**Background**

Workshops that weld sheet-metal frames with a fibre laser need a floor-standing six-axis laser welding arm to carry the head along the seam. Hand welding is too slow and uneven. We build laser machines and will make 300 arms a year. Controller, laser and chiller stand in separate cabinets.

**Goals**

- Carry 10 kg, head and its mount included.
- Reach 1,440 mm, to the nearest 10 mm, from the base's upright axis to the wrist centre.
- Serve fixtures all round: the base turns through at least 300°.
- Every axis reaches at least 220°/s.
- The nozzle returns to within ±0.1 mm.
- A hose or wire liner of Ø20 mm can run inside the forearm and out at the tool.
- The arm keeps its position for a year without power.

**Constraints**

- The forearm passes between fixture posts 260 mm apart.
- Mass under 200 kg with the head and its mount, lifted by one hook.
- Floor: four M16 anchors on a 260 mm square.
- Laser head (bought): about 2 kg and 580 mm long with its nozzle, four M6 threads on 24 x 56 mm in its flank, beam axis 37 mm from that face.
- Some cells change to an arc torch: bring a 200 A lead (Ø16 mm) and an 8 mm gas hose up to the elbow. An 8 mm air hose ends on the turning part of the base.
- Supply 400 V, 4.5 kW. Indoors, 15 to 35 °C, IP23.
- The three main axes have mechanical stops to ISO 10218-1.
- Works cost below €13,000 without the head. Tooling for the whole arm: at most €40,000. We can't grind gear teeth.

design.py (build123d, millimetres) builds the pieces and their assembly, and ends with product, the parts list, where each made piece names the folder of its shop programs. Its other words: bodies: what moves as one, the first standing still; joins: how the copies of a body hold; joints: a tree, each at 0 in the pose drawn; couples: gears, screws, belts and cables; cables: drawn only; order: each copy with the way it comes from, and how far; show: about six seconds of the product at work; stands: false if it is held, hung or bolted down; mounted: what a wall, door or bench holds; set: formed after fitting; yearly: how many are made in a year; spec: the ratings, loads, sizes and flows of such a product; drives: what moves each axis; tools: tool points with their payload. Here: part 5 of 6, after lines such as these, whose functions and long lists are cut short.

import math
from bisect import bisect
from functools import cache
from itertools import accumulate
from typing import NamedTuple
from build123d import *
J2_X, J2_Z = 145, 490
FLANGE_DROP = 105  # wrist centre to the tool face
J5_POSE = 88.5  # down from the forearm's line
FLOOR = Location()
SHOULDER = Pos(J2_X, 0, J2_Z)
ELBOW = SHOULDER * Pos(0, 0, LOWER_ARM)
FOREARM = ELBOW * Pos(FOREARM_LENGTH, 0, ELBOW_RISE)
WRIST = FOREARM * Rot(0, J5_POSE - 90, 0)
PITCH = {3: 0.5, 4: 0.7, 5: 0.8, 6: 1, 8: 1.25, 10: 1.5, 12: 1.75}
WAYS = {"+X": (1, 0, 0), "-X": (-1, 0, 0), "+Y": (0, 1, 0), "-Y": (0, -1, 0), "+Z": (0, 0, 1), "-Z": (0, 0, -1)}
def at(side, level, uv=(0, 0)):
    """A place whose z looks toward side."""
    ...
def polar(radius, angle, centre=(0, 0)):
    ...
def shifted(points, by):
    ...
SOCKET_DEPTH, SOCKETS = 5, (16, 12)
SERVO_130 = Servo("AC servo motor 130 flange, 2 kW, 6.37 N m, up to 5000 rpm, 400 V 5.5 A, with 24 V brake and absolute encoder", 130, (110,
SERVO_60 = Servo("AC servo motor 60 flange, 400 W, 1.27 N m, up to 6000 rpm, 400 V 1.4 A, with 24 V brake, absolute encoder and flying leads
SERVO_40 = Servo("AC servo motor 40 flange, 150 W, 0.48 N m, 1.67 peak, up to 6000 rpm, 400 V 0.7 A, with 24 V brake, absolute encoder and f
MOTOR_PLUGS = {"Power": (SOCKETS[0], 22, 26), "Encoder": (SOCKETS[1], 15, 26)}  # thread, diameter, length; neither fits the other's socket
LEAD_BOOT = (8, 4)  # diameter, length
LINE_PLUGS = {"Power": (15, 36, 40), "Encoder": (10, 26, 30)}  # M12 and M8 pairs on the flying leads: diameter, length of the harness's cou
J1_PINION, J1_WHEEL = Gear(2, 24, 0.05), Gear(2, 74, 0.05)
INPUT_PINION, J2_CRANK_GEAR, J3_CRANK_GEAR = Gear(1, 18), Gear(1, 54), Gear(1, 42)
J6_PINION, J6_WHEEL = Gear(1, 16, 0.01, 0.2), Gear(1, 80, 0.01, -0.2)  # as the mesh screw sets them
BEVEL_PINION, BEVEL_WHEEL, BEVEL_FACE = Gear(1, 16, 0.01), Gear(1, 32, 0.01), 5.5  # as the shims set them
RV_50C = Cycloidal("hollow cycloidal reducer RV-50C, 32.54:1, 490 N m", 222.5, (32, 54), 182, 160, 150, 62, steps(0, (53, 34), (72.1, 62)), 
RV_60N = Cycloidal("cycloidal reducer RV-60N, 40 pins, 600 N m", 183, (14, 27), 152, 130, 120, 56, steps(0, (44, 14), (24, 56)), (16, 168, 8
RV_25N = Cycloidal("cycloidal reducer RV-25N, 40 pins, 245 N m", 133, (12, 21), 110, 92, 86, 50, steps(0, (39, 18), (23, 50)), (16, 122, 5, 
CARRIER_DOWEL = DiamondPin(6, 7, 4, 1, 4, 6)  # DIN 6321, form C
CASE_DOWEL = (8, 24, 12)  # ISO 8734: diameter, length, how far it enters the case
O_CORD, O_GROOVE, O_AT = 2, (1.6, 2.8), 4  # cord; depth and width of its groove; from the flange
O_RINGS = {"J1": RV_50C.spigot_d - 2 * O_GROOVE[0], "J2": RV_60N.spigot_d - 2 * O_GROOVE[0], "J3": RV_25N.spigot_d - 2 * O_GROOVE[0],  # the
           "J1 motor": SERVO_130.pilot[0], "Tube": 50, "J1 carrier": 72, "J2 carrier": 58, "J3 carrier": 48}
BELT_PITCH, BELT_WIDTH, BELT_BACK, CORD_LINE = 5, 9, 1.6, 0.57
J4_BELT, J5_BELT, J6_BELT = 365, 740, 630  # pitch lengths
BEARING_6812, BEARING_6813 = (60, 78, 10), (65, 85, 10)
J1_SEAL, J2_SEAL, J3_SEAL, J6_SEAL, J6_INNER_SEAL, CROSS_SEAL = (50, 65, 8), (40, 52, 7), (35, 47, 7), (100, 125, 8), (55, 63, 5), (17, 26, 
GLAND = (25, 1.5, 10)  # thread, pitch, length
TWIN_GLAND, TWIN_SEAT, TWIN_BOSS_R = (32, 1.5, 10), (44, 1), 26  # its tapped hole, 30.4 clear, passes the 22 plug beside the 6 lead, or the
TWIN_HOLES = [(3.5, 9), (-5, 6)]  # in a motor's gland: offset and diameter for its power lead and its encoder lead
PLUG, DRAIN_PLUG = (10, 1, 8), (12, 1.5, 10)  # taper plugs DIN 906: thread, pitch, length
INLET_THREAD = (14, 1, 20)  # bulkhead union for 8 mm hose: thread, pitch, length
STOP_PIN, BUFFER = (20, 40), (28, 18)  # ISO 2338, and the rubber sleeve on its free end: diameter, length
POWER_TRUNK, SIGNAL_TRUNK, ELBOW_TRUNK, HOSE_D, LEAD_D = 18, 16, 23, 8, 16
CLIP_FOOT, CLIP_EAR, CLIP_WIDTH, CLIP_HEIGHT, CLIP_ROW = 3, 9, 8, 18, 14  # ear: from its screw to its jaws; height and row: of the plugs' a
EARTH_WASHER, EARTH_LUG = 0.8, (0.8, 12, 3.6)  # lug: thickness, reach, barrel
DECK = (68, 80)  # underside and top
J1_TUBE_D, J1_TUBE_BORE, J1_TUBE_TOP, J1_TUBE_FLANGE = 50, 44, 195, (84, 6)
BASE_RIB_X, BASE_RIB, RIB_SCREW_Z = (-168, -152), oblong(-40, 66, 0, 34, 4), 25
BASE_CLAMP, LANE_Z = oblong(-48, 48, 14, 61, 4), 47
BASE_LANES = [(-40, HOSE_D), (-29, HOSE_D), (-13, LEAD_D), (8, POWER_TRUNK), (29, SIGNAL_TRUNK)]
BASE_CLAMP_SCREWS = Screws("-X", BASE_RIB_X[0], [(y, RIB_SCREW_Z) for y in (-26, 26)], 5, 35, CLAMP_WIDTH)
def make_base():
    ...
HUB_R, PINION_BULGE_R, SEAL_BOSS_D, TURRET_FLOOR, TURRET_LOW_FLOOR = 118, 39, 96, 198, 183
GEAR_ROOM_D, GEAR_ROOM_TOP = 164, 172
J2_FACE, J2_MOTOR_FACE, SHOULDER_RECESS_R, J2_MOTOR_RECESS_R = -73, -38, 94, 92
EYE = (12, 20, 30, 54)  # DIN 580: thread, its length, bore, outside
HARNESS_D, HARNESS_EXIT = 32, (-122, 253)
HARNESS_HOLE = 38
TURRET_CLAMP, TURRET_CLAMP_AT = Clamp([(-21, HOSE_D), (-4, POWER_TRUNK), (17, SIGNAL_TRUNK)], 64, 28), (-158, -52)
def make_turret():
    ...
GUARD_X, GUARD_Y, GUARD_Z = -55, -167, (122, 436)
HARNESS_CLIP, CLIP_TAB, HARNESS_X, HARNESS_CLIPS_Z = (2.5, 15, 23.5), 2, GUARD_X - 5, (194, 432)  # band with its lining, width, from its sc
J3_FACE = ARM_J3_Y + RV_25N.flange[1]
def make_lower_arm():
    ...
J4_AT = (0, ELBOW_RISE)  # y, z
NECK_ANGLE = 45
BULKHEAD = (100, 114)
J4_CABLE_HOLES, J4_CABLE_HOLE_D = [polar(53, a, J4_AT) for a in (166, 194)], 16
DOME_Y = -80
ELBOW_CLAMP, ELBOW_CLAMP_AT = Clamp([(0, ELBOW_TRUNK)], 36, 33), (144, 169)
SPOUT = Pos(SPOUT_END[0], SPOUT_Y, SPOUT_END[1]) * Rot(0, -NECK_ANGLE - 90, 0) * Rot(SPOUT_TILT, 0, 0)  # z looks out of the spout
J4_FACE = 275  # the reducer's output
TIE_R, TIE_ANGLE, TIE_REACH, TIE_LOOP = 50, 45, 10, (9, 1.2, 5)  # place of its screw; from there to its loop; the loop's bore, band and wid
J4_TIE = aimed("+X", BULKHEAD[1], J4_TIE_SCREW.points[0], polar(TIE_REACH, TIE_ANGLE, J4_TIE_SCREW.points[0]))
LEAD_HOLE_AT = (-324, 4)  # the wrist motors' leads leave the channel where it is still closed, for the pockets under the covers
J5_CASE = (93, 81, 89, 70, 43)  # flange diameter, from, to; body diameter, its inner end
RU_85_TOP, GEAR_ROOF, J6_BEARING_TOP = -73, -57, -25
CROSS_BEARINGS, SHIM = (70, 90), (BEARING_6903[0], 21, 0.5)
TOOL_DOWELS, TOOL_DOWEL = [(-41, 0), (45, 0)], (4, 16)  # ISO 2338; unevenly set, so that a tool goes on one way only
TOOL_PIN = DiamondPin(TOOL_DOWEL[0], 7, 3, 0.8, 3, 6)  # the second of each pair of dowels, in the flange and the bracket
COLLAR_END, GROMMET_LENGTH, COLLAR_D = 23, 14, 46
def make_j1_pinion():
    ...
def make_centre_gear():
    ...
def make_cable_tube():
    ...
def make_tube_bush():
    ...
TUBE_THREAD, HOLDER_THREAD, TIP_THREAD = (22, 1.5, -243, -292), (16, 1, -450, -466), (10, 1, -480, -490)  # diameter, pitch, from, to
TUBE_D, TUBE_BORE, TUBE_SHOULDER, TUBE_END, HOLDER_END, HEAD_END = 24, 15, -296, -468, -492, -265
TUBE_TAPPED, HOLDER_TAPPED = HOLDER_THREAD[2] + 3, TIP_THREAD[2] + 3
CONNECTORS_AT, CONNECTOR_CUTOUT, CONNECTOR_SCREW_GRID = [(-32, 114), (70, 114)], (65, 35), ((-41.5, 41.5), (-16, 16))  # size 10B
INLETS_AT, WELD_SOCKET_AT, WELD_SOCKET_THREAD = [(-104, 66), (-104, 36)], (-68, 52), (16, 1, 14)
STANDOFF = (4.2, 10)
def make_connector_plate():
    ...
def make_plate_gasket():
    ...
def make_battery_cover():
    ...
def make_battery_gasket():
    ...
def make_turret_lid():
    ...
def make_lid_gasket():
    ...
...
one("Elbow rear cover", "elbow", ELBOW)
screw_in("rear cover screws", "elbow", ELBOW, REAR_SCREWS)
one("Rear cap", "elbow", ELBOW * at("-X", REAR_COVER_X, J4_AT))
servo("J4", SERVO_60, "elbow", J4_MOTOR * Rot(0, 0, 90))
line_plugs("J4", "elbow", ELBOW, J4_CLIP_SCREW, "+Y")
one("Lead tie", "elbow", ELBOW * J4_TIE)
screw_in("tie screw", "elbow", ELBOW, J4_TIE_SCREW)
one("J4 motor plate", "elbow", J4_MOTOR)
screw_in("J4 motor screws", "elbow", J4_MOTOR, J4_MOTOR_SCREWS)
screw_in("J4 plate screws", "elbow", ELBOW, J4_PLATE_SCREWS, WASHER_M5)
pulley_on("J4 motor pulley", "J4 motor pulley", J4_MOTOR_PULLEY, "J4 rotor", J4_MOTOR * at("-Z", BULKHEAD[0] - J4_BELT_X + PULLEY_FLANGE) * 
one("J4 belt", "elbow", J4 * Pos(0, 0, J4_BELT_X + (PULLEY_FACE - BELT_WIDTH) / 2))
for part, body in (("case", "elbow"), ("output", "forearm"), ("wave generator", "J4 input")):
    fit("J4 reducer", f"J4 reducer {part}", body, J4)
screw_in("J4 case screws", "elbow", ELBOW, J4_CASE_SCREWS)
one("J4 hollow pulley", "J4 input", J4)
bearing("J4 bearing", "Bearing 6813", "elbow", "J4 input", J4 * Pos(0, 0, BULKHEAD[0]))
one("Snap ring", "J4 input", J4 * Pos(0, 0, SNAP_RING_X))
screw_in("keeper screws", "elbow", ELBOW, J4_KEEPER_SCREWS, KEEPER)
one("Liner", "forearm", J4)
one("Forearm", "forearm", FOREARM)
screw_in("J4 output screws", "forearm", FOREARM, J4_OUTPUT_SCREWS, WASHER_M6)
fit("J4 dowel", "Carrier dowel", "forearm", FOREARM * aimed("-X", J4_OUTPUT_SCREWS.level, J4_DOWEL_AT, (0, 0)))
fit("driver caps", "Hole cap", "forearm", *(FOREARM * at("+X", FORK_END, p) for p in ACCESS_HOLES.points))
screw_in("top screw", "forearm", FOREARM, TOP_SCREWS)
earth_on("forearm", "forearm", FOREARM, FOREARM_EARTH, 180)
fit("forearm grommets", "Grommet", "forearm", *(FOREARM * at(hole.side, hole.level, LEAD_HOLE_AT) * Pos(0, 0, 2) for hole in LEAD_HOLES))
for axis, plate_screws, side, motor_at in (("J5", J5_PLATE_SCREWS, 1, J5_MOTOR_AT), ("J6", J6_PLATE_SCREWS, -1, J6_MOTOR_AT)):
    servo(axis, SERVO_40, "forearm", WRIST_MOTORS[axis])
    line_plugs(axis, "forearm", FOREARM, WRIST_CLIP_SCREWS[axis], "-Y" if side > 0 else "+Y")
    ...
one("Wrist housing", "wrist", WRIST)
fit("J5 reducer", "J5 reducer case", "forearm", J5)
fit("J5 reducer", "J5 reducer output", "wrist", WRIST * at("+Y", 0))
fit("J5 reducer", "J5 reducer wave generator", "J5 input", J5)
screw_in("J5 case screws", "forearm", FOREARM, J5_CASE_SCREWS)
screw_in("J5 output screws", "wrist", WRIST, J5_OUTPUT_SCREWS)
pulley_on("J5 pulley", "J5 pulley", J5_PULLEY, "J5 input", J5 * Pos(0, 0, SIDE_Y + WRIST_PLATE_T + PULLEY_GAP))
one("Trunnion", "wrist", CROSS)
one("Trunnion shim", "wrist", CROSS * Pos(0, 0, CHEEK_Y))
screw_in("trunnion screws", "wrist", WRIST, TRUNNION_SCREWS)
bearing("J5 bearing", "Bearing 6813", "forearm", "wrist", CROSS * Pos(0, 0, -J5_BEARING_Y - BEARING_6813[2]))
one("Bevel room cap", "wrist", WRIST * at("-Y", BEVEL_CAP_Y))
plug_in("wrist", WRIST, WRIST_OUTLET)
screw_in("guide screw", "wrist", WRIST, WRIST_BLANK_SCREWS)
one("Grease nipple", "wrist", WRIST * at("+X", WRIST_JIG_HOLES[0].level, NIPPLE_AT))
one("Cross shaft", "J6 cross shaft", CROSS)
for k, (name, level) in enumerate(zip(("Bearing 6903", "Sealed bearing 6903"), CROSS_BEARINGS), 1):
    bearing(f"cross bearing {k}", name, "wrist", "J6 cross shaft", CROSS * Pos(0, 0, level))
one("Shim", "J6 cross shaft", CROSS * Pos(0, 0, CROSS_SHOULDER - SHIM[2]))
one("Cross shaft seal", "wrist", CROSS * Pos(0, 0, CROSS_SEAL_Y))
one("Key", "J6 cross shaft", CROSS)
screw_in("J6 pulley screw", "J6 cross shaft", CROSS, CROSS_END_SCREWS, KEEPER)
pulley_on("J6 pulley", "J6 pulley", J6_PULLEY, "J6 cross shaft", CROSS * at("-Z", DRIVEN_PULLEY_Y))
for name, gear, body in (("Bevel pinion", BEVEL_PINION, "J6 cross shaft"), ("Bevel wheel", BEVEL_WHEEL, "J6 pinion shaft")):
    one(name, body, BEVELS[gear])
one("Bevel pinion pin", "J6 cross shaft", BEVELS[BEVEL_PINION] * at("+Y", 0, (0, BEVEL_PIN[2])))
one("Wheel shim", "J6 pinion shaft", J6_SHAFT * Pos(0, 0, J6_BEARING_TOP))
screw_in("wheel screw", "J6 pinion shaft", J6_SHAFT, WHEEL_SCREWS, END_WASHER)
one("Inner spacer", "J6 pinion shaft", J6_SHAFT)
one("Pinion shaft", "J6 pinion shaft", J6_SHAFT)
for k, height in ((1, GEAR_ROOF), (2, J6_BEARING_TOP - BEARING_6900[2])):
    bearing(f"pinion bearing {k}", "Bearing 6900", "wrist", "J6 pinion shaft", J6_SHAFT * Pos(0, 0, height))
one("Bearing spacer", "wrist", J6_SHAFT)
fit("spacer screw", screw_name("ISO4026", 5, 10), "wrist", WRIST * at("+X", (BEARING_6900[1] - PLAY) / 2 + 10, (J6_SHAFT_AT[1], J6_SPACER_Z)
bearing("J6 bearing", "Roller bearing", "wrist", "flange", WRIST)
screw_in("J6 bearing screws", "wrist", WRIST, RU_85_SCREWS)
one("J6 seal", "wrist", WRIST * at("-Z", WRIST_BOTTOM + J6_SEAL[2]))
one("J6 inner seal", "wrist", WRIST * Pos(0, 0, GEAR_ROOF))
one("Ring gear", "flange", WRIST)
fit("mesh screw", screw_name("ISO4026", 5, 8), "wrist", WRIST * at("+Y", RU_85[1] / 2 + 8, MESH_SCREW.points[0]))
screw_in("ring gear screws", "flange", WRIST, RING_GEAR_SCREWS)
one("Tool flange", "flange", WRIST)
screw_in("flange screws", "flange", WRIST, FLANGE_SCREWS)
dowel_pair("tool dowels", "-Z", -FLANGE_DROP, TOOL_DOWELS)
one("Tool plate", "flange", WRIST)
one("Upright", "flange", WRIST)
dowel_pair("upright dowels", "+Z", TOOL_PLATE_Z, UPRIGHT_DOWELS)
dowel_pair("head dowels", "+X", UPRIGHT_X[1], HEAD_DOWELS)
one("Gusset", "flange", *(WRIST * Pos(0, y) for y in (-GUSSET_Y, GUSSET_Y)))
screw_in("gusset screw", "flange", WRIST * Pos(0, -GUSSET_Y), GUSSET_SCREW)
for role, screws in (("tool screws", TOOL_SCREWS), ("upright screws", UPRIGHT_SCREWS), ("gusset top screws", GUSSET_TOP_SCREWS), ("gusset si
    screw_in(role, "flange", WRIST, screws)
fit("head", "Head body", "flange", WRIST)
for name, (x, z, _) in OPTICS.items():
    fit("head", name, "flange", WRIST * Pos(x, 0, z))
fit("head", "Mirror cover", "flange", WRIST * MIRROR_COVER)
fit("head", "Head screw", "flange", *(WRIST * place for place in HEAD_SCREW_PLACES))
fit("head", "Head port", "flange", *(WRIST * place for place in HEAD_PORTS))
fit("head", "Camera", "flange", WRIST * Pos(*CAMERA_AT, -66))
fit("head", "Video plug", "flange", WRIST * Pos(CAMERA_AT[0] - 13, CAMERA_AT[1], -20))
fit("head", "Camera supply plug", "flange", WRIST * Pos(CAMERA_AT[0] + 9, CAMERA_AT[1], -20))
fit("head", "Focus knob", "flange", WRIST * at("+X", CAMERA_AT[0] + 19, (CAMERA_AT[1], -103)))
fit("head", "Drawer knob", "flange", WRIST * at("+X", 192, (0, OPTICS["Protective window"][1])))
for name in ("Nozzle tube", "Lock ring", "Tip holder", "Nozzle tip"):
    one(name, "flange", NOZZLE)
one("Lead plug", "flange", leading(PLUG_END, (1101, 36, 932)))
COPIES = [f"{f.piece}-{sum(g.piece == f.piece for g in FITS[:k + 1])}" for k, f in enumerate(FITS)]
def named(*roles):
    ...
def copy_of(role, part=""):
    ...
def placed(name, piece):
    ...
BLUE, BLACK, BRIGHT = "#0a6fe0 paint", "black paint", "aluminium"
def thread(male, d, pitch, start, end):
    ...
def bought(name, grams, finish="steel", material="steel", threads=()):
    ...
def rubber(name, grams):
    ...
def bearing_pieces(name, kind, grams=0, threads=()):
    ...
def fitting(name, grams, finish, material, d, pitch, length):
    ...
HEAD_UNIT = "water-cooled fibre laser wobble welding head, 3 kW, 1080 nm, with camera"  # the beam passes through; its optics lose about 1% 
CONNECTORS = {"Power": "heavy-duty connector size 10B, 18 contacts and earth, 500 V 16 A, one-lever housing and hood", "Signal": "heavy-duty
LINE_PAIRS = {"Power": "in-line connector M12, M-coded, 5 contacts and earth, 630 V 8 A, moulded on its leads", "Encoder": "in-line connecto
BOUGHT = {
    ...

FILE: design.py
    **bearing_pieces("Bearing 6813", "sealed ball bearing 6813-2RS C3, 65 x 85 x 10", 125), **bearing_pieces("Roller bearing", "crossed roller bearing RU85, 55 x 120 x 15", 1000, RU_85_THREADS.threads()),
    **{f"{axis} seal": rubber("shaft seal DIN 3760 {} x {} x {}".format(*size), size[1] ** 2 / 260) for axis, size in (("J1", J1_SEAL), ("J6", J6_SEAL), ("Cross shaft", CROSS_SEAL))},
    **{f"{axis} seal": bought("shaft seal DIN 3760 {} x {} x {} FKM".format(*size), size[1] ** 2 / 260, "black rubber", "rubber FKM") for axis, size in (("J2", J2_SEAL), ("J3", J3_SEAL))},  # they run at the motors' speed
    "J6 inner seal": rubber("slim shaft seal {} x {} x {}".format(*J6_INNER_SEAL), 6), **{f"{name} O-ring": {"bought": f"ORING {bore:g}x{O_CORD}"} for name, bore in O_RINGS.items()},
    **{f"{axis} belt": bought(f"toothed belt HTD {length}-5M-{BELT_WIDTH}", length / 27, "black rubber", "rubber CR") for axis, length in (("J4", J4_BELT), ("J5", J5_BELT), ("J6", J6_BELT))},
    "Power motor plug": fitting("keyed servo power plug M16, 5 contacts and earth, 630 V 16 A, moulded on its lead", 13, "black plastic", "PA6", SOCKETS[0], 1, SOCKET_DEPTH - 1),
    "Encoder motor plug": fitting("encoder plug M12, A-coded, 8 contacts, 30 V 2 A, moulded on its lead", 8, "black plastic", "PA6", SOCKETS[1], 1, SOCKET_DEPTH - 1),
    **{f"{kind} line {part}": bought(name, LINE_PLUGS[kind][0], "black plastic", "PA6") for kind, name in LINE_PAIRS.items() for part in ("coupling", "plug")},
    "Plug clip": bought("twin clip for M12 and M8 connectors", 3, "black plastic", "PA6"), "Stop pin": {"bought": "ISO2338 {}x{}".format(*STOP_PIN)}, "Buffer": rubber("buffer sleeve {} x {} x {}".format(STOP_PIN[0], *BUFFER), 7), "Harness grommet": rubber("split cable grommet 38 x 32", 5), "Grommet": rubber("split cable grommet 16 x 12", 2),
    "Rear cap": bought("push-in cap 56", 12, "#0a6fe0 plastic", "TPE"), "Hole cap": bought("push-in cap 16", 1, "black plastic", "TPE"), "Bevel room cap": rubber("sealing cap 47 x 4, rubber on a steel cup", 10),
    "Shim": bought("shim ring {} x {} x {}".format(*SHIM), 0.5), "Key": bought("parallel key DIN 6885 A 4 x 4 x 8", 0.9), "Snap ring": bought("snap ring SW 65", 5.5, "blackened steel", "spring steel"),
    "Collar ring": bought("snap ring SW 35", 2.2, "blackened steel", "spring steel"), "Harness clip": bought("rubber-lined P-clip DIN 3016, 32 x 15", 22, "black rubber"),
    "Lead tie": bought("cable tie on a screw-on mount M4", 1, "black plastic", "PA6"), "Edge strip": bought("edge protector strip for 2 mm sheet, cut to length", 1, "black plastic", "TPE"),
    "Thin nut M14": {"bought": "ISO4035 M14x1"}, "Thin nut M16": {"bought": "ISO4035 M16x1"}, "Clinch nut": {"bought": "CLINCH M4"}, "Sealing washer": bought("sealing washer DIN 7603 6 x 10 x 1", 0.4, "copper", "copper"),
    "Washer M4": {"bought": "ISO7089 M4"}, "Washer M5": {"bought": "ISO7089 M5"}, "Washer M6": {"bought": "ISO7089 M6"}, "Washer M8": {"bought": "ISO7089 M8"}, "Keeper washer": bought("large washer 4.3 x 15 x 1", 1.3, "zinc steel"),
    "End washer": bought("thick washer 4.3 x 14 x 2.5", 2.7), "Dog dowel": bought("hardened dowel pin ISO 8734 {} x {}".format(*CASE_DOWEL), 9.4),
    "Dowel": {"bought": "ISO2338 {}x{}".format(*TOOL_DOWEL)}, "Standoff": {"bought": f"STANDOFF M3x{STANDOFF[1]}"},
    "Diamond pin": bought("diamond locating pin {0.d} x {0.head}, shank {0.shank_d}, hardened".format(TOOL_PIN), 0.7), "Carrier dowel": bought("diamond locating pin DIN 6321 C {0.d} x {0.head}, hardened".format(CARRIER_DOWEL), 1.4),
    "Grease plug": fitting("taper plug DIN 906 M10x1", 4, BLUE, "steel", *PLUG), "Drain plug": fitting("taper plug DIN 906 M12x1.5", 7, BLUE, "steel", *DRAIN_PLUG),
    "Grease nipple": fitting("grease nipple DIN 71412 M6", 3, BLUE, "steel", 6, PITCH[6], 6),
    "Eye bolt": fitting("eye bolt DIN 580 M12", 180, BLUE, "steel", EYE[0], PITCH[12], EYE[1]), "Cable gland": fitting("cable gland M25", 22, "black plastic", "PA6", *GLAND),
    "Twin gland": fitting("split cable gland M32 with a slit seal for two leads", 38, "black plastic", "PA6", *TWIN_GLAND), "Bulkhead fitting": fitting("bulkhead push-in union M14x1 for 8 mm hose", 24, "chrome", "brass", *INLET_THREAD),
    "Signal socket": fitting("panel socket M10x1, 4 pins, 24 V", 8, "black plastic", "PA6", *PLUG),
    "Welding socket": fitting("insulated panel socket for welding current, 200 A", 60, "chrome", "brass", *WELD_SOCKET_THREAD),
    **{f"{kind} connector {part}": bought(name, grams, "grey paint", "aluminium") for kind, name in CONNECTORS.items() for part, grams in (("housing", 170), ("hood", 150))},
    **{f"{kind} connector gland": bought(name, 45, "chrome", "brass") for kind, name in CONNECTORS.items()},
    "Connector gasket": rubber("flange gasket for connector housing size 10B", 2),
    "Earth lug": bought("crimp ring lug M4, 1.5 mm2", 1, "zinc steel", "copper"), "Toothed washer": bought("toothed washer DIN 6798 M4", 0.2, "zinc steel", "spring steel"),
    "Base clamp": bought("split strain-relief plate for five lines", 65, "black plastic", "PP"), "Turret clamp": bought("split cable clamp for three lines", 28, "black plastic", "PP"),
    "Elbow clamp": bought(f"split cable clamp {ELBOW_TRUNK}", 22, "black plastic", "PP"), "Battery pack": bought("lithium battery pack 3.6 V 5.2 Ah, with protection, in its holder", 45, "grey plastic", "ABS"),
    "Cable lug": bought("crimp cable lug 50-12", 35, "zinc steel", "copper"), "Hose coupling": bought("quick coupling for 8 mm hose", 14, "black plastic", "acetal (POM)"), "Lead plug": bought("round plug, 10 pins, 24 V", 45, "chrome", "zinc"),
    "Head body": bought(HEAD_UNIT, 1900, BRIGHT, "aluminium", [t for holes in HEAD_THREADS for t in holes.threads()]), **{name: bought(HEAD_UNIT, 5, "clear", "glass") for name in OPTICS},
    "Mirror cover": bought(HEAD_UNIT, 12, "dark grey paint", "aluminium"), "Camera": bought(HEAD_UNIT, 140, "#f2a85c paint", "aluminium"),
    "Video plug": bought(HEAD_UNIT, 2, "black plastic", "PA6"), "Camera supply plug": bought(HEAD_UNIT, 6, "black plastic", "PA6"),
    "Head screw": bought(HEAD_UNIT, 0.5), "Head port": bought(HEAD_UNIT, 4, "chrome", "brass"),
    "Focus knob": bought(HEAD_UNIT, 20, "#d8281e paint", "aluminium"), "Drawer knob": bought(HEAD_UNIT, 4, "#d8281e paint", "aluminium"),
    # Cap screws are of class 12.9, zinc flake coated. All screws and plugs are set with threadlocker, which seals their threads too
    **{f.piece: {"bought": f.piece.replace("Cap screw", "ISO4762").replace("Button screw", "ISO7380").replace("Set screw", "ISO4026"), "finish": "zinc steel"} for f in FITS if " screw M" in f.piece},
}
NOZZLE_THREADS = {
    "Nozzle tube": thread(True, *TUBE_THREAD) + thread(False, *HOLDER_THREAD[:2], TUBE_END, TUBE_TAPPED), "Lock ring": thread(False, *TUBE_THREAD[:2], TUBE_THREAD[3], HEAD_END),
    "Tip holder": thread(True, *HOLDER_THREAD) + thread(False, *TIP_THREAD[:2], HOLDER_END, HOLDER_TAPPED), "Nozzle tip": thread(True, *TIP_THREAD),
}


# ---------------------------------------------------------------- joints
def spot(place, *xyz):
    return [round(v, 3) for v in (place * Pos(*xyz or (0, 0, 0))).position]


def way_of(place, way="+Z"):
    return [round(v, 5) + 0 for v in (place * Pos(WAYS[way])).position - place.position]


def hinge(name, on, moves, place, way="+Z", **words):
    return {"name": name, "type": "hinge", "on": on, "moves": moves, "at": spot(place), "axis": way_of(place, way), **words}


def shaft(name, on, place, way="+Z"):
    return hinge(name, on, name, place, way)


def geared(follows, drive, ratio, follower, driver, **words):
    return {"follows": follows, "drive": drive, "ratio": ratio, "between": [follower, driver], **words}


def belted(axis, drive, pulley):
    return {"follows": f"{axis} rotor", "drive": drive, "between": [copy_of(f"{axis} motor pulley"), pulley], "belt": f"{axis} belt-1"}


def drive(axis, rated, peak, speed, **words):
    return {"joint": axis, "by": [copy_of(f"{axis} motor", "stator"), copy_of(f"{axis} motor", "rotor")], "rated": rated, "peak": peak, "speed": speed, "brake": True, **words}


J4_RATIO, J5_RATIO = 30, 80
CRANKS = [(axis, k + 1, on, place * crank, r) for axis, on, place, r in (("J2", "turret", SHOULDER * at("-Y", J2_FACE), RV_60N), ("J3", "elbow", ELBOW * at("-Y", J3_FACE), RV_25N)) for k, crank in enumerate(r.cranks())]
# Sleeved pins meet their lugs at 171.5 degrees each way on J1, at -94 on J2, and at -94 and 84 on J3; the dog meets its buffer at 82 on J2. J4 to J6 are kept in range by the controller.
# The head stands beside the flange, so in parts of the ranges of J3, J5 and J6 it meets the arm; the controller keeps it out of them.
JOINTS = [
    hinge("J1", "base", "turret", J1, range=[-170, 170]),
    hinge("J2", "turret", "lower arm", SHOULDER, "+Y", range=[-90, 80]),
    hinge("J3", "lower arm", "elbow", ELBOW, "+Y", range=[-90, 80]),
    hinge("J4", "elbow", "forearm", J4 * Pos(0, 0, J4_FACE), range=[-180, 180]),
    hinge("J5", "forearm", "wrist", FOREARM, "+Y", range=[-105 - J5_POSE, 130 - J5_POSE]),
    hinge("J6", "wrist", "flange", WRIST * Pos(0, 0, -FLANGE_DROP), "-Z", range=[-350, 350]),
    shaft("J1 centre gear", "turret", Pos(0, 0, GEAR_ROOM_TOP)), shaft("J1 rotor", "turret", J1_MOTOR, "-Z"),
    *(shaft(f"{axis} crank {k}", on, place, "-Z") for axis, k, on, place, _ in CRANKS),
    shaft("J2 rotor", "turret", J2_MOTOR, "-Z"), shaft("J3 rotor", "elbow", J3_MOTOR, "-Z"),
    shaft("J4 input", "elbow", J4 * Pos(0, 0, BULKHEAD[0])), shaft("J4 rotor", "elbow", J4_MOTOR, "-Z"),
    shaft("J5 input", "forearm", J5 * Pos(0, 0, J5_CASE[1])), shaft("J5 rotor", "forearm", WRIST_MOTORS["J5"]),
    shaft("J6 pinion shaft", "wrist", J6_SHAFT * Pos(0, 0, GEAR_ROOF), "-Z"), shaft("J6 cross shaft", "wrist", CROSS * Pos(0, 0, CROSS_BEARINGS[0])), shaft("J6 rotor", "forearm", WRIST_MOTORS["J6"]),
]
COUPLES = [
    geared("J1 centre gear", "J1", -RV_50C.ratio, "J1 reducer input-1", "J1 reducer carrier-1", unit=True),
    geared("J1 rotor", "J1 centre gear", -J1_WHEEL.teeth / J1_PINION.teeth, "J1 pinion-1", "Centre gear-1"),
    *(geared(f"{axis} crank {k}", axis, r.ratio if on == "turret" else -r.ratio, f"{axis} reducer crank-{k}", f"{axis} reducer case-1", unit=True) for axis, k, on, _, r in CRANKS),
    *(geared(f"{axis} rotor", f"{axis} crank 1", -r.crank_gear.teeth / INPUT_PINION.teeth, f"{axis} input gear-1", f"{axis} reducer crank-1") for axis, r in (("J2", RV_60N), ("J3", RV_25N))),
    geared("J4 input", "J4", -J4_RATIO, "J4 reducer wave generator-1", "J4 reducer output-1", unit=True), belted("J4", "J4 input", "J4 hollow pulley-1"),
    geared("J5 input", "J5", -J5_RATIO, "J5 reducer wave generator-1", "J5 reducer output-1", unit=True), belted("J5", "J5 input", "J5 pulley-1"),
    # The J6 pulley lies on the J5 axis, so the J6 motor also makes 2.5 turns for each of J5; these couples count from the wrist and leave that out
    geared("J6 pinion shaft", "J6", -J6_WHEEL.teeth / J6_PINION.teeth, "Pinion shaft-1", "Ring gear-1"),
    geared("J6 cross shaft", "J6 pinion shaft", -BEVEL_WHEEL.teeth / BEVEL_PINION.teeth, "Bevel pinion-1", "Bevel wheel-1"), belted("J6", "J6 cross shaft", "J6 pulley-1"),
]
PRESSED = [
    *((f"{axis} seal-1", housing) for axis, housing in (("J1", "Turret-1"), ("J2", "Turret-1"), ("J3", "Elbow housing-1"), ("J6", "Wrist housing-1"), ("J6 inner", "Wrist housing-1"), ("Cross shaft", "Trunnion-1"))),
    *((copy_of(role, "inner"), seat) for role, seat in (("centre bearing", "Centre gear-1"), ("J4 bearing", "J4 hollow pulley-1"), ("J5 bearing", "Trunnion-1"), ("cross bearing 1", "Cross shaft-1"),
                                                        ("cross bearing 2", "Cross shaft-1"), ("pinion bearing 1", "Pinion shaft-1"), ("pinion bearing 2", "Pinion shaft-1"))),
    *((copy_of(f"pinion bearing {k}", "outer"), "Wrist housing-1") for k in (1, 2)), ("Liner-1", "J4 reducer output-1"), ("Bevel room cap-1", "Wrist housing-1"),
    *((copy_of(f"{axis} buffer"), copy_of(f"{axis} stop pin")) for axis in ("J1", "J2", "J3")), ("Key-1", "Cross shaft-1"), ("Bevel pinion-1", "Cross shaft-1"),
    ("Bevel pinion pin-1", "Cross shaft-1"), ("Bevel pinion pin-1", "Bevel pinion-1"), (copy_of("J6 bearing", "inner"), "Ring gear-1"), ("Stop buffer-1", "Turret-1"),
    *((copy, seat) for role, seat in (("driver caps", "Forearm-1"), ("Standoff", "Battery cover-1"), ("tool dowels", "Tool flange-1"), ("Clinch nut", "Harness guard-1"),
                                     ("turret grommet", "Turret-1"), ("collar grommet", "Harness collar-1"), ("bulkhead grommets", "Elbow housing-1"), ("forearm grommets", "Forearm-1"),
                                     ("J1 stop pin", "Base-1"), ("J2 stop pin", "Lower arm-1"), ("J3 stop pin", "Lower arm-1"), ("J1 dowel", "Base-1"), ("J2 dowel", "Turret-1"), ("J3 dowel", "Elbow housing-1"),
                                     ("J4 dowel", "Forearm-1"), ("dog dowels", "J2 reducer case-1"),
                                     ("upright dowels", "Upright-1"), ("head dowels", "Upright-1"), ("upper bush", "Cable tube-1"), ("lower bush", "Cable tube-1")) for copy in named(role)),
]
SNAPPED = [("Snap ring-1", "J4 hollow pulley-1"), ("Collar ring-1", "Harness collar-1"), ("Rear cap-1", "Elbow rear cover-1"),
           *((copy, copy_of(f"{axis} clip")) for axis in ("J4", "J5", "J6") for copy in named(f"{axis} plugs") if "coupling" in copy)]
STAKED = [(copy, copy_of(f.role + " flange")) for copy, f in zip(COPIES, FITS) if f.piece in SECOND_FLANGES]


# ---------------------------------------------------------------- order of assembly
def put(role, way="+Z", travel=60, frame=None):
    """Copies, or an @group, that come from a side of the frame; without one, of their own place."""
    frame = frame or next(f.place for f in FITS if f.role == role.lstrip("@"))
    return {"put": [role] if role[0] == "@" else named(role), "from": way_of(frame, way), "travel": travel}


def each(*roles, travel=60):
    return [put(role, travel=travel) for role in roles]


def first(role):
    return {"put": named(role)}


def group(name, *steps):
    return {"group": name, "steps": list(steps)}


def led(role, frame, *moves):
    return {"put": named(role), "path": [[round(v, 3) for v in (frame * Pos(move)).position - frame.position] for move in moves]}


def laid(role):
    return {"put": named(role), "in_place": "wound"}

def reducer_group(axis, *steps):
    return group(f"{axis} reducer", first(f"{axis} reducer"), put(f"{axis} O-ring"), *steps)


def geared_motor(axis, *parts):
    return group(f"{axis} motor", first(f"{axis} motor"), *each(*parts), put(f"{axis} gear screw", travel=90))


def earthing(link, travel=40):
    return each(f"{link} earth washer", f"{link} earth lug", f"{link} earth screw", travel=travel)


def flanged(role):
    return group(role, first(role + " flange"), put(role, "-Z"))


def belt_motor(axis, wheel):
    motor = next(f.place for f in FITS if f.role == f"{axis} motor")
    return group(f"{axis} motor", first(f"{axis} motor"), put(f"{axis} motor plate"), put(f"{axis} motor screws", travel=130), put(wheel, frame=motor), put(f"{axis} motor pulley screw"))


# The harness is laid in from the turret's cable box, so that no motor plug passes the J1 tube. Its trunks go down the tube with bare crimp contacts, which are pushed into the connectors before the plate goes on;
# its other ends go out through the turret's holes and the collar, their plugs one behind the other. Its clamps, glands and grommets are split, and the dome's spout is open, so all of them go on afterwards.
ORDER = [
    first("Base"), *each("J1 stop pin", "J1 buffer", "J1 dowel", "J1 carrier O-ring", "grease drain", "bonding screw"),
    reducer_group("J1", put("Centre gear"), put("centre gear screws"), put("centre bearing")),
    group("Turret", first("Turret"), put("J1 seal", "-Z", 70), put("@J1 reducer", "-Z", 80), put("J1 case screws")),
    put("@Turret", travel=120), put("J1 carrier screws", travel=110), put("Tube O-ring", travel=90),
    group("Cable tube", first("Cable tube"), *each("upper bush", "lower bush")), put("@Cable tube", "-Z", 220), put("tube screws", travel=90),
    put("J1 motor O-ring"), geared_motor("J1", "J1 pinion"), put("@J1 motor", "-Z", 150), put("J1 motor screws", travel=160), *each("J1 plugs", "J1 inlet", "J1 vent", "J2 outlet", "Eye bolt", "side screws", "rim screw"),
    *each("J2 seal", "J2 dowel", "J2 carrier O-ring", "Stop buffer"), reducer_group("J2", put("dog dowels")), reducer_group("J3"),
    group("Lower arm", first("Lower arm"), put("@J2 reducer", "-Z", 80), *each("J2 case screws", "Stop dog", "dog screws"), put("@J3 reducer", "-Z", 80),
          *each("J3 case screws", "J2 stop pin", "J2 buffer", "J3 stop pin", "J3 buffer", "arm grease plugs")),
    put("@Lower arm", "-Y", 80), put("J2 carrier screws", travel=110), geared_motor("J2", "J2 input gear", "J2 gear screw washers"), put("@J2 motor", "-Z", 160), put("J2 motor screws", travel=160), put("J2 plugs", travel=20),
    belt_motor("J4", "J4 motor pulley"), group("J4 hollow pulley", first("J4 hollow pulley"), *each("J4 bearing", "Snap ring", travel=130)),
    group("Elbow housing", first("Elbow housing"), *each("J3 seal", "J3 dowel", "J3 outlet", "J3 carrier O-ring", "bulkhead grommets"), put("@J4 motor", travel=150), *each("J4 plate screws washers", "J4 plate screws"),
          led("Lead tie", ELBOW, (20, 0, 0), (0, *polar(-TIE_R, TIE_ANGLE)), (160, 0, 0)), put("tie screw", travel=170), put("J4 reducer", travel=80), put("J4 case screws"),
          put("@J4 hollow pulley", "-Z", 160), *each("keeper screws washers", "keeper screws"), laid("J4 belt"), put("Liner", travel=210)),
    put("@Elbow housing", "+Y", 80), *each("J3 carrier screws washers", "J3 carrier screws", travel=110), geared_motor("J3", "J3 input gear", "J3 gear screw washers"), put("@J3 motor", "-Z", 150), put("J3 motor screws", travel=140),
    *each("neck screw", "Dome gasket"), group("Collar bracket", first("Collar bracket"), put("Harness collar"), put("Collar ring", "-Z")), *each("@Collar bracket", "collar screws", "J3 gland"), put("J3 plugs", travel=20),
    group("Forearm", first("Forearm"), put("J4 dowel")), put("@Forearm", "+X"), *each("J4 output screws washers", "J4 output screws", travel=240), *each("driver caps", "top screw", "forearm grommets"), *earthing("forearm", 90),
    group("Wrist housing", first("Wrist housing"), put("guide screw")), put("@Wrist housing", "-Z", 130), put("J5 reducer"), put("J5 case screws"), put("J5 output screws", travel=150),
    put("Bevel room cap", travel=80),
    group("Pinion shaft", first("Pinion shaft"), *each("pinion bearing 1", "Inner spacer", "Bearing spacer", "pinion bearing 2")), put("@Pinion shaft", "-Z", 100), put("spacer screw", travel=20),
    *(led(role, WRIST, (0, 0, lift), (0, -70, 0)) for role, lift in (("Wheel shim", 19), ("Bevel wheel", 18), ("wheel screw washers", 8))), put("wheel screw", travel=80), put("grease outlet", travel=20),
    group("Cross shaft", first("Cross shaft"), put("Bevel pinion", "-Z"), *each("Bevel pinion pin", "cross bearing 1")),
    group("Trunnion", first("Trunnion"), *(put(role, "-Z") for role in ("J5 bearing", "Cross shaft seal", "@Cross shaft")), *each("cross bearing 2", "Shim"), put("Key", "+X"), put("Trunnion shim", "-Z")), *each("@Trunnion", "trunnion screws"),
    put("J6 inner seal", "-Z"), group("J6 bearing", first("J6 bearing"), *each("Ring gear", "ring gear screws")), put("@J6 bearing", "-Z"), put("mesh screw", travel=20), *each("J6 bearing screws", "J6 seal"),
    group("Tool flange", first("Tool flange"), put("tool dowels")), put("@Tool flange", "-Z"), put("flange screws"), put("Grease nipple"),
    *map(flanged, ("J5 motor pulley", "J6 motor pulley", "J5 pulley", "J6 pulley")),
    *(step for axis, way in (("J5", "-Y"), ("J6", "+Y")) for step in (belt_motor(axis, f"@{axis} motor pulley"), put(f"@{axis} motor", travel=130), *each(f"{axis} plate screws washers", f"{axis} plate screws", f"{axis} clip", f"{axis} clip screw"), put(f"{axis} plugs", way, frame=FOREARM))),
    *each("@J5 pulley", "J5 pulley screw"), put("@J6 pulley", "-Z"), *each("J6 pulley screw washers", "J6 pulley screw"),
    laid("J5 belt"), laid("J6 belt"), led("Base clamp", FLOOR, (0, 0, 12), (-160, 0, 0)),
    group("Connector plate", first("Connector plate"), *each("inlets", "inlet nuts", "Welding socket", "socket nut"),
          *earthing("plate"), *each("Connector gasket", "Power connector", "Signal connector"), put("connector screws", travel=100)),
    put("Plate gasket", "-Z"), put("@Connector plate", "-Z"), put("plate screws"), put("base clamp screws", travel=170), *earthing("base", 170),
    group("Battery cover", first("Battery cover"), put("Standoff", "-Z"), *each("Battery board", "board screws", "Battery pack", "battery screws")), put("Battery gasket", "-Z"), put("@Battery cover", "-Z"), put("hatch screws"),
    *each("Turret clamp", "trunk screws", travel=110), *earthing("turret", 110), *each("lead gland", "motor glands", "air outlet"), put("turret grommet", travel=20), *each("Lid gasket", "Turret lid", "lid screws"),
    *each("Lead bracket", "bracket screws", "bracket clamp", "bracket clamp screws"), *earthing("arm"),
    *each("Harness clip", "harness clip screws"), group("Harness guard", first("Harness guard"), put("Clinch nut"), *({"put": [copy], "from": way_of(f.place, "+X"), "travel": 20} for copy, f in zip(COPIES, FITS) if f.role == "Edge strip")),
    *each("@Harness guard", "guard screws washers", "guard screws", "guard clamps", "guard clamps screws"), put("Cable lug", "-Z"),
    *each("collar grommet", "Elbow clamp", "elbow clamp screws", "J4 clip", "J4 clip screw"), *earthing("elbow"), put("J4 plugs", "-Y", frame=ELBOW),
    group("Elbow dome", first("Elbow dome"), *each("gas outlet", "Signal socket")), put("@Elbow dome", "-Y", 70, ELBOW * SPOUT), put("dome screws"), put("Hose coupling", "-Z"),
    put("Rear gasket", "-Z"), put("Elbow rear cover", "-X"), *each("rear cover screws", "Rear cap"),
    *(step for cover, way in (("Near", "-Y"), ("Far", "+Y")) for step in (put(f"{cover} gasket", way, frame=FOREARM), put(f"{cover} forearm cover", way), put(f"{cover} cover screws"))),
    group("Tool plate", first("Upright"), *each("upright dowels", "head dowels"), put("Gusset", "-X"), *each("gusset side screws", "gusset screw", "Tool plate", "upright screws", "gusset top screws")), put("@Tool plate", "-Z"), put("tool screws"),
    put("head", "+X"), put("head screws"), group("Nozzle tube", first("Nozzle tube"), put("Lock ring"), put("Tip holder", "-Z"), put("Nozzle tip", "-Z")), put("@Nozzle tube", "-Z"), put("Lead plug", "-Z"),
]


# ---------------------------------------------------------------- cables
def run(body, frame, *points):
    return [(body, Vector(spot(frame, *p))) for p in points]


def cable(d, finish, *runs):
    """A cable through points; it leaves each along the circle through it and its neighbours."""
    stops = [stop for part in runs for stop in part]
    chords = [b - a for (_, a), (_, b) in zip(stops, stops[1:])]
    ways = [chords[0], *(a / a.length ** 2 + b / b.length ** 2 for a, b in zip(chords, chords[1:])), chords[-1]]
    return {"d": d, "finish": finish, "through": [[body, list(p), [round(v, 3) for v in way.normalized()]] for (body, p), way in zip(stops, ways)]}


def s_bend(a, b):
    """Three points on the two equal arcs that lead from a to b, where a line looks along x."""
    lean = math.cos(math.atan(math.dist(a[1:], b[1:]) / (b[0] - a[0])))
    along, aside = 1 / (4 * lean), 1 / (4 + 4 * lean)
    return [tuple(p + (q - p) * share for p, q, share in zip(a, b, (u, v, v))) for u, v in ((along, aside), (0.5, 0.5), (1 - along, 1 - aside))]


def up_the_tube(line, x, y, start, *onward):
    """From the connector plate, through that line's place in the base's clamp, under the deck and through J1 at x, y."""
    (x0, y0, z0), (lane, d), rear = start, BASE_LANES[line], BASE_CLAMP_SCREWS.seat()
    r, low = max(3 * d, 28), (y + lane) / 2
    return [*run("base", FLOOR, start, (x0 + 1, y0, z0), *s_bend(start, (rear, lane, LANE_Z)), *((level, lane, LANE_Z) for level in (rear - 1, rear, BASE_RIB_X[0], BASE_RIB_X[0] + 2)),
                 (x - r - 4, low, DECK[0] - r), (x - 0.3 * r, y + 0.3 * (low - y), DECK[0] - 0.7 * r), (x, y, DECK[0]), (x, y, DECK[0] + 2)),
            *run("turret", FLOOR, (x, y, J1_TUBE_TOP - 6), (x, y, J1_TUBE_TOP - 4), *onward)]


def through_turret_clamp(line):
    (x, y), z = TURRET_CLAMP_AT, TURRET_LOW_FLOOR + TURRET_CLAMP.height / 2
    return [(x - TURRET_CLAMP.lines[line][0], y + dy, z) for dy in (11, 10, -10)]


def through_tie(which):
    """The J4 motor's power lead lies in the loop toward the screw, its encoder lead beyond it."""
    return run("elbow", ELBOW * J4_TIE, *((TIE_REACH + (-2, 2.5)[which], way * TIE_LOOP[2] / 2, CLIP_FOOT + TIE_LOOP[0] / 2) for way in (1, -1)))


def through_clips():
    band, width, _ = HARNESS_CLIP
    return [(J2_X + HARNESS_X, GUARD_Y - band - HARNESS_D / 2, J2_Z + z + dz) for z in HARNESS_CLIPS_Z for dz in (-width / 2, width / 2)]


def into_plug(axis, which, body, before=6):
    """The last two points of a lead."""
    plug, length = [f for f in FITS if f.role == f"{axis} plugs"][which], list(MOTOR_PLUGS.values())[which][2]
    return run(body, plug.place, (0, 0, length + before), (0, 0, length))


def line_ends(axis, kind):
    """The last two points of the harness's lead, and the first two of the motor's."""
    pair, (_, coupling, plug) = next(f for f in FITS if f.role == f"{axis} plugs" and kind in f.piece), LINE_PLUGS[kind]
    return [run(pair.body, pair.place, (0, 0, z), (0, 0, z + 2)) for z in (-coupling - 2, plug)]


def into_motor(axis, m, which):
    motor = next(f for f in FITS if f.role == f"{axis} motor")
    return run(motor.body, motor.place * m.outlets()[which], (0, 0, LEAD_BOOT[1] + 2), (0, 0, LEAD_BOOT[1]))


def into_lug(link):
    lug = next(f for f in FITS if f.role == f"{link} earth lug")
    return run(lug.body, lug.place, *((EARTH_LUG[1] + before, 0, EARTH_LUG[2] / 2 - 0.2) for before in (8, 0)))


def branch(*points, before=()):
    """A lead that parts from the harness behind the elbow's clamp."""
    return run("elbow", ELBOW, *((u, DOME_Y - ELBOW_CLAMP.height / 2, v) for u, v in (polar(r, NECK_ANGLE, ELBOW_CLAMP_AT) for r in (*before, 12, 15))), *points)


COIL_R, COIL_PITCH, COIL_X, COIL_GAP, COIL_START = 18.5, 46, 78, 6, 270  # the wrist's leads in the liner: radius, pitch, first turn's place, from lead to lead, first angle
# The ways of a motor's power lead and of its encoder lead, in bends of three diameters
J3_LOOPS = [[(103, 129, 85), (80, 112, 128), (66, 67, 102)], [(111, 117, 54), (100, 145, 76), (68, 117, 88)]]
J3_TO_NECK = [[(182, -93, 187), (202, -67, 163)], [(185, -86, 181), (188, -58, 155)]]
J4_TO_CLIP = [[(199, -102, 191), (210, -103, 190), (233, -100, 210)], [(178, -102, 193), (207, -108, 203), (226, -105, 224)]]
J4_TO_TIE = [[(125, -94, 234), (121, -88, 240), (124, -77, 248), (141, -46, 250), (122, 6, 263)], [(131, -88, 246), (137, -54, 256), (122, 6, 268)]]
J4_FROM_TIE = [[(128, 49, 240), (140, 50, 235), (156, 42, 232), (167, 39, 223), (173, 44, 214)], [(143, 57, 234), (180, 41, 225), (196, 44, 214)]]
WRIST_LOOPS = {"J5": [[(-208, -90, 6), (-233, -109, 21), (-270, -98, 10), (-309, -92, 30), (-327, -63, 44)], [(-223, -94, 20), (-246, -107, 27), (-281, -95, 27), (-309, -92, 37), (-325, -64, 51)]],
               "J6": [[(-208, 71, 8), (-202, 66, 30), (-220, 58, 48)], [(-212, 73, 25), (-211, 68, 43), (-223, 56, 55)]]}


def through_j4(side, row, dy, dz):
    """Through the bulkhead, round behind the pulley, along the liner in a loose coil, and into the pocket on that side of the forearm. row: its place in the coil; dy, dz: in both grommets."""
    (y, z), (x, level) = shifted(J4_CABLE_HOLES, (dy, dz))[side > 0], shifted([LEAD_HOLE_AT], (dy, dz))[0]
    start = COIL_X + row * COIL_GAP
    coil = [(start + COIL_PITCH * k / 6, *polar(COIL_R, COIL_START + 60 * k, J4_AT)) for k in range(25 if side > 0 else 28)]
    to_bulkhead = [(168, -88, z + 2), (166, -66, z + 10), (141, y + 1, z + 2)] if side > 0 else [(162, -86, 200), (152, -68, z + 2), (134, y - 1, z)]
    way_in = [(60 + 2 * row, *polar(38, 194 + 14 * side, J4_AT)), (start - 14, *polar(23 - row, COIL_START - 44 + 3 * row, J4_AT))]
    half = len(coil) // 2
    return [*branch(*to_bulkhead, (116, y, z), (100, y, z), (84, y, z), *way_in, *coil[:half]), *run("forearm", ELBOW, *coil[half:]),
            *run("forearm", FOREARM, (x - 11, side * 19, level - side * 9), *((x, side * out, level) for out in (42, 46, 56)))]


def wrist_leads(axis, side, which, d, finish):
    """The harness's lead to its coupling, and the motor's own. That of J5 turns back under the near cover to its window; that of J6 rises through the lead way."""
    coupling, plug = line_ends(axis, list(LINE_PLUGS)[which])
    return cable(d, finish, through_j4(side, 3 * (side > 0) + which, 0, 5.5 * which - 2.7), coupling), cable(d, finish, plug, run("forearm", FOREARM, *WRIST_LOOPS[axis][which]), into_motor(axis, SERVO_40, which))


# Rails, all from the controller's cabinet, whose two-channel stop circuit cuts the drives, drops the brakes and blocks the laser:
#   motors    six fused drives, 400 V 3-phase, 16 A peak (J1, J2), 9 A (J3), 4.2 A (J4), 2.5 A (J5, J6): power connector and trunk
#   earth     power connector, to the plate and the base, and by a core of the power trunk to each motor, the turret, lower arm, elbow and forearm
#   brakes    24 V 3 A, one output for each axis: signal connector and trunk, then in each motor's power lead
#   encoders  5 V 1.5 A and a serial pair for each drive: signal connector and trunk
#   backup    3.6 V 0.3 mA from the battery board, through its fuse, to the six encoders: signal trunk
#   user      24 V 1 A and two signals for a wire feeder: signal connector and trunk, harness, socket on the dome
# The harness is one piece from the base's connectors to the motors' plugs. It branches in the turret for J1 and J2, and behind the elbow's clamp for J3 to J6.
# Its lines are torsion-rated (360 degrees a metre). At J1 they are held only by the base's clamp, and by the turret's clamp, gland or union, with 500 of free length for 170 degrees.
# At J4 only the grommets hold the wrist's leads. Between them each lies in a loose coil of four turns or more, over 500 long, which opens or closes by half a turn (radius 16 to 21) and leaves the bore's middle free.
# The gas hose runs inside the harness.
# The cabinets' cables, the laser's fibre, the cooling water and the gas from the coupling to the head are fitted on site, outside the arm
# The head's wobble motor and camera, 24 V 1 A, are fed by the laser's cabinet through the round plug. The welding lead serves an arc torch, and is dead while the laser head is on.
POWER, SIGNAL, RUBBER, SLEEVE, EARTH = "black rubber", "black plastic", "black rubber", "#77797d plastic", "#9acd32 plastic"
J1_BRANCHES = [(-93, 7, 241), (-98, 9, 221)]  # where the J1 motor's leads part from the two trunks
CABLES = [
    cable(POWER_TRUNK, POWER, up_the_tube(3, 10.6, 0, (-293, *CONNECTORS_AT[0]), (-6, 0, 229), (-36, 0, 246), J1_BRANCHES[0], (-131, 0, 221), (-150, -23, 204), *through_turret_clamp(1))),
    cable(SIGNAL_TRUNK, SIGNAL, up_the_tube(4, -3.5, 10.2, (-293, *CONNECTORS_AT[1]), (-11, 9, 211), (-51, 7, 231), J1_BRANCHES[1], (-126, 10, 207), (-162, -9, 197), *through_turret_clamp(2))),
    cable(HOSE_D, "clear", up_the_tube(1, -15.3, 0, (-285, *INLETS_AT[0]), (-22, -3, 207), (-77, -16, 217), (-109, -13, 202), (-128, -22, 197), *through_turret_clamp(0))),
    cable(HOSE_D, "#3a7fd5 plastic", up_the_tube(0, 8, -13.5, (-285, *INLETS_AT[1]), (2, -26, 218), (-40, -60, 222), (-86, -96, 222), (-93, -124, 232), (-93, -129, 232))),
    *(cable(1.8, finish, run("base", HATCH_COVER, (-8, 68 + s, 21), (-8, 68 + s, 25), (10, 66 + s, 38), (34 + s, 60 + s, 28), (36 + s, 60, 18))) for finish, s in (("#d8281e plastic", 1.25), (SIGNAL, -1.25))),
    # the board's lead has a loop, so that the battery's cover can be laid down outside
    cable(3, SIGNAL, run("base", HATCH_COVER, (86, 54, 18), (86, 54, 24)), run("base", PLATE, (88, 40, 48), (96, 24, 78), (104, 48, 100), (102, 86, 82), (96, 108, 48), (94, 114, 22), (94, 114, 12))),
    # welding lead
    cable(LEAD_D, RUBBER, up_the_tube(2, -4, -10, (-291, *WELD_SOCKET_AT), (-16, -17, 226), (-54, -38, 244), (-116, -76, 237), (-137, -124, 232), (-137, -140, 232), (-137, -172, 232), (-121, -212, 228), (-76, -224, 212), (-36, -196, 217),
                                      (-10, -175.5, 228), (14, -174.5, 236), (52, -182, 243), (108, -198, 259), (158, -212, 299), (178, -220, 360), (177, -222, 416)),
          run("lower arm", FLOOR, (161, -222, 464), (128, -221, 516), (101, -219, 568), (90, -218.5, 615), (90, -218.5, 770), (90, -218.5, 922), (91, -214, 990), (105, -208, 1044), (134, -206, 1077), (169, -208, 1084), (200, -212, 1066),
              (215, -219, 1028), (203, -229, 977), (165, -238, 928), (114, -240, 886), LUG_END)),
    # J1 and J2
    *(cable(d, finish, run("turret", FLOOR, J1_BRANCHES[k], (-106 - 4 * k, 10 + 2 * k, 238 - 21 * k), (-133 + s - 2 * k, 38, 230 - 12 * k), (-140 + s, 84, 225), *((-140 + s, y, 228) for y in (136, 157, 178)), (-122 + s, 226, 246), (-70, 240, 280 + 30 * k), (-30, 218, 297 + 37 * k)), into_plug("J1", k, "turret"))
      for k, finish, (s, d) in zip((0, 1), (POWER, SIGNAL), TWIN_HOLES)),

    *(cable(d, finish, run("turret", FLOOR, *through_turret_clamp(1 + k)[1:], (-128 - 16 * k, -90 - 2 * k, 200 - 6 * k), (-60, -70 + s, 208), (40, -44, 222), (92 + s, -30, 242), *((104 + s, y, 250) for y in (10, 40, 60)), (114 + s, 98 + 14 * k, 278), (138, 74 + 34 * k, 346)),
            into_plug("J2", k, "turret", 14)) for k, finish, (s, d) in zip((0, 1), (POWER, SIGNAL), TWIN_HOLES)),
    # harness to the elbow
    cable(ELBOW_TRUNK, RUBBER, run("turret", FLOOR, (-158, -64, 197), (-157, -68, 197), (-132, -108, 199), (-96, -126, 210), (-30, -122, 244), (0, -122, 253))),
    cable(HARNESS_D, SLEEVE, run("turret", FLOOR, (-3, -122, 253), (20, -122, 253), (80, -134, 268), (129, -154, 303), (170, -176, 354), (192, -188, 412)),
          run("lower arm", FLOOR, (193, -190, 476), (173, -189, 536), (133, -187, 586), (99, -185.5, 626), *through_clips(), (67, -182, 984), (55, -177, 1035), (66, -174, 1083), (97, -171, 1124), (151, -169, 1162), (193, -148, 1189)),
          run("elbow", ELBOW * SPOUT, (0, 0, COLLAR_END + 3), (0, 0, COLLAR_END - GROMMET_LENGTH))),
    cable(ELBOW_TRUNK, RUBBER, run("elbow", ELBOW * SPOUT, (0, 0, COLLAR_END - GROMMET_LENGTH), (0, 0, -20)), branch(before=(-11, -10, 10))),
    cable(8, "clear", branch((162, -96, 197), (150, -94, 217), (128, -93, 218), (114, -93, 212), (105, -93, 210), (104, -93, 210))),
    cable(4, SIGNAL, branch((158, -99, 202), (134, -105, 212), (119, -103, 194), (113, -97, 171), (96, -93, 158), (92, -93, 158))),
    cable(8, "clear", run("elbow", ELBOW, (66, -93, 210), (58, -93, 210), (26, -93, 203)), run("elbow", FLOOR, COUPLING_END)),
    # J3 to J6
    *(cable(d, finish, branch(*J3_TO_NECK[k]), run("elbow", ELBOW, (180 + s, -38, 144), (130 + s, -12, 94), (106 + s, 14, 66), *((104 + s, y, 62) for y in (40, 59, 78)), *J3_LOOPS[k]),
            into_plug("J3", k, "elbow", 8)) for k, d, finish, (s, _) in zip((0, 1), (8, 6), (POWER, SIGNAL), TWIN_HOLES)),
    *(lead for k, kind, d, finish in ((0, "Power", 5, POWER), (1, "Encoder", 4, SIGNAL)) for lead in (
        cable(d, finish, branch(*J4_TO_CLIP[k]), line_ends("J4", kind)[0]),
        cable(d, finish, line_ends("J4", kind)[1], run("elbow", ELBOW, *J4_TO_TIE[k]), through_tie(k), run("elbow", ELBOW, *J4_FROM_TIE[k]), into_motor("J4", SERVO_60, k)),
        *wrist_leads("J5", -1, k, d, finish), *wrist_leads("J6", 1, k, d, finish))),
    # earth
    *(cable(2.5, EARTH, way, into_lug(link)) for link, way in {
        "plate": run("base", PLATE, (-8, 104, 12), (-8, 104, 18), (-4, 97, 29), (7, 88, 26), (17, 89, 13)),
        "base": run("base", FLOOR, (-293, -52, 106), (-284, -52, 106), (-250, -36, 116), (-214, 22, 104), (-180, 54, 70)),
        "turret": run("turret", FLOOR, *through_turret_clamp(1)[1:], (-160, -68, 192)),
        "arm": run("lower arm", FLOOR, through_clips()[2], (92, -180, 860), (105, -171, 790)),
        "elbow": branch((178, -90, 187), (206, -86, 176)),
        "forearm": [*through_j4(-1, 2, 4, 1), *run("forearm", FOREARM, (-308, -62, 11), (-284, -58, 12))]}.items()),
    # head: water, gas, camera and the control lead
    cable(6, "#e0382e plastic", run("flange", WRIST, (143, -18, 62), (138, -23, 61), (129, -30, 40), (129, -30, -10), (133, -31, -60), (139, -32, -110), (143, -33, -150), (146, -40, -196), (150, -44, -215), (151, -36, -224))),
    cable(6, RUBBER, run("flange", WRIST, (142, -17, 40), (139, -21, 36), (135, -23, 10), (135, -26, -40), (139, -34, -84), (145, -40, -108), (146, -32, -118))),
    cable(3, RUBBER, run("flange", WRIST, (156, -54, 10), (156, -54, 16), (153, -48, 52), (151, -30, 72), (151, -14, 66))),
    cable(3, RUBBER, run("flange", WRIST, (178, -54, 30), (178, -54, 36), (170, -48, 62), (154, -30, 71), (142, -12, 66))),
    cable(8, "#9a9da2 plastic", run("flange", WRIST, (162, 48, -113), (162, 48, -124), (168, 42, -200), (166, 38, -266), (177, 36, -298), (204, 36, -300)),
          run("flange", FLOOR, (1031, 36, 1046), (1088, 36, 1067), (1129, 36, 1060), (1148, 36, 1026), (1136, 36, 979), (1101, 36, 932), PLUG_END)),
]


def move(pose, seconds, **words):
    return {"move": {f"J{k + 1}": angle for k, angle in enumerate(pose)}, "seconds": seconds, **words}


READY = (-50, -34, 22, 0, 12, 40)
SEAM = [(-22, 52.2, -30.6, 31.4, -40, -35), (-16.4, 46.7, -21.2, 31.3, -46, -31.7), (-10.5, 43.2, -15.4, 30, -50.6, -26.5), (-4.3, 41.3, -12.4, 27.1, -54.2, -19.3),
        (1.9, 41.1, -12, 22.6, -56.7, -10.3), (8.1, 42.3, -14, 16.7, -57.8, 0.1), (14.2, 45.1, -18.6, 10.1, -57.3, 11)]

if __name__ == "__main__":
    assembly = Compound(children=[
        *placed("Base", make_base()),  # Base
        *placed("Cable tube", make_cable_tube()),  # Cable tube
        *placed("Tube bush", make_tube_bush()),  # Tube bush
        *placed("Cap screw M5x14", make_screw("ISO4762", 5, 14)),  # Cap screw M5x14
        *placed("Tube O-ring", make_o_ring("Tube")),  # Tube O-ring
        *placed("J1 carrier O-ring", make_o_ring("J1 carrier")),  # J1 carrier O-ring
        *placed("Toothed washer", make_washer(4.3, 8, EARTH_WASHER)),  # Toothed washer
        *placed("Earth lug", make_earth_lug()),  # Earth lug
        *placed("Button screw M4x8", make_screw("ISO7380", 4, 8)),  # Button screw M4x8
        *placed("Cap screw M10x35", make_screw("ISO4762", 10, 35)),  # Cap screw M10x35
        *placed("Stop pin", make_dowel(*STOP_PIN)),  # Stop pin
        *placed("Buffer", make_buffer()),  # Buffer
        *placed("Drain plug", make_taper_plug(*DRAIN_PLUG)),  # Drain plug
        *placed("Button screw M5x8", make_screw("ISO7380", 5, 8)),  # Button screw M5x8
        *placed("Base clamp", make_base_clamp()),  # Base clamp
        *placed("Cap screw M5x35", make_screw("ISO4762", 5, 35)),  # Cap screw M5x35
        *placed("Connector plate", make_connector_plate()),  # Connector plate
        *placed("Plate gasket", make_plate_gasket()),  # Plate gasket
        *placed("Cap screw M5x12", make_screw("ISO4762", 5, 12)),  # Cap screw M5x12
        *placed("Power connector housing", make_connector_housing()),  # Power connector housing
        *placed("Power connector hood", make_connector_hood()),  # Power connector hood
        *placed("Power connector gland", make_hood_gland()),  # Power connector gland
        *placed("Signal connector housing", make_connector_housing()),  # Signal connector housing
        *placed("Signal connector hood", make_connector_hood()),  # Signal connector hood
        *placed("Signal connector gland", make_hood_gland()),  # Signal connector gland
        *placed("Connector gasket", make_connector_gasket()),  # Connector gasket
        *placed("Cap screw M4x8", make_screw("ISO4762", 4, 8)),  # Cap screw M4x8
        *placed("Bulkhead fitting", make_fitting(*INLET_THREAD[::2], *INLET_SIZE)),  # Bulkhead fitting
        *placed("Thin nut M14", make_nut(14, 21, 7)),  # Thin nut M14
        *placed("Welding socket", make_fitting(*WELD_SOCKET_THREAD[::2], 24, (22, 16))),  # Welding socket
        *placed("Thin nut M16", make_nut(16, 24, 8)),  # Thin nut M16
        *placed("Button screw M4x6", make_screw("ISO7380", 4, 6)),  # Button screw M4x6
        *placed("Battery gasket", make_battery_gasket()),  # Battery gasket
        *placed("Battery cover", make_battery_cover()),  # Battery cover
        *placed("Button screw M4x10", make_screw("ISO7380", 4, 10)),  # Button screw M4x10
        *placed("Standoff", make_standoff()),  # Standoff
        *placed("Battery board", make_battery_board()),  # Battery board
        *placed("Cap screw M3x8", make_screw("ISO4762", 3, 8)),  # Cap screw M3x8
        *placed("Battery pack", make_battery()),  # Battery pack
        *placed("Cap screw M3x6", make_screw("ISO4762", 3, 6)),  # Cap screw M3x6
        *placed("Turret", make_turret()),  # Turret
        *placed("J1 reducer case", make_case(RV_50C)),  # J1 reducer case
        *placed("J1 reducer carrier", make_carrier(RV_50C)),  # J1 reducer carrier
        *placed("Carrier dowel", make_diamond_pin(CARRIER_DOWEL)),  # Carrier dowel
        *placed("J1 reducer main bearing", make_main_bearing(RV_50C)),  # J1 reducer main bearing
        *placed("J1 reducer output seal", make_output_seal(RV_50C)),  # J1 reducer output seal
        *placed("J1 O-ring", make_o_ring("J1")),  # J1 O-ring
        *placed("J1 reducer input", make_j1_reducer_input()),  # J1 reducer input
        *placed("Cap screw M10x40", make_screw("ISO4762", 10, 40)),  # Cap screw M10x40
        *placed("Centre gear", make_centre_gear()),  # Centre gear
        *placed("Cap screw M5x16", make_screw("ISO4762", 5, 16)),  # Cap screw M5x16
        *placed("Bearing 6812 outer ring", make_outer_ring(BEARING_6812)),  # Bearing 6812 outer ring
        *placed("Bearing 6812 inner ring", make_inner_ring(BEARING_6812)),  # Bearing 6812 inner ring
        *placed("J1 seal", make_lip_seal(J1_SEAL)),  # J1 seal
        *placed("Servo 130 stator", make_stator(SERVO_130)),  # Servo 130 stator
        *placed("Servo 130 brake", make_brake(SERVO_130)),  # Servo 130 brake
        *placed("Servo 130 encoder", make_encoder(SERVO_130)),  # Servo 130 encoder
        *placed("Servo 130 rotor", make_rotor(SERVO_130)),  # Servo 130 rotor
        *placed("Servo 130 bearing outer ring", make_outer_ring(SERVO_130.bearing)),  # Servo 130 bearing outer ring
        *placed("Servo 130 bearing inner ring", make_inner_ring(SERVO_130.bearing)),  # Servo 130 bearing inner ring
        *placed("Power motor plug", make_motor_plug("Power")),  # Power motor plug
        *placed("Encoder motor plug", make_motor_plug("Encoder")),  # Encoder motor plug
        *placed("J1 pinion", make_j1_pinion()),  # J1 pinion
        *placed("Cap screw M6x25", make_screw("ISO4762", 6, 25)),  # Cap screw M6x25
        *placed("Cap screw M8x25", make_screw("ISO4762", 8, 25)),  # Cap screw M8x25
        *placed("J1 motor O-ring", make_o_ring("J1 motor")),  # J1 motor O-ring
        *placed("Grease plug", make_taper_plug(*PLUG)),  # Grease plug
        *placed("Eye bolt", make_eye_bolt()),  # Eye bolt
        *placed("Turret clamp", make_clamp(TURRET_CLAMP)),  # Turret clamp
        *placed("Lid gasket", make_lid_gasket()),  # Lid gasket
        *placed("Turret lid", make_turret_lid()),  # Turret lid
        *placed("Cable gland", make_fitting(GLAND[0], GLAND[2], *GLAND_SIZE)),  # Cable gland
        *placed("Twin gland", make_twin_gland()),  # Twin gland
        *placed("Harness grommet", make_grommet(HARNESS_D, HARNESS_HOLE)),  # Harness grommet
        *placed("Lead bracket", make_lead_bracket()),  # Lead bracket
        *placed("Cap screw M6x16", make_screw("ISO4762", 6, 16)),  # Cap screw M6x16
        *placed("Lead clamp", make_lead_clamp()),  # Lead clamp
        *placed("Cap screw M4x5", make_screw("ISO4762", 4, 5)),  # Cap screw M4x5
        *placed("Lower arm", make_lower_arm()),  # Lower arm
        *placed("J2 reducer case", make_case(RV_60N)),  # J2 reducer case
        *placed("J2 reducer carrier", make_carrier(RV_60N)),  # J2 reducer carrier
        *placed("J2 reducer main bearing", make_main_bearing(RV_60N)),  # J2 reducer main bearing
        *placed("J2 reducer output seal", make_output_seal(RV_60N)),  # J2 reducer output seal
        *placed("J2 reducer crank", make_crank(RV_60N)),  # J2 reducer crank
        *placed("J2 O-ring", make_o_ring("J2")),  # J2 O-ring
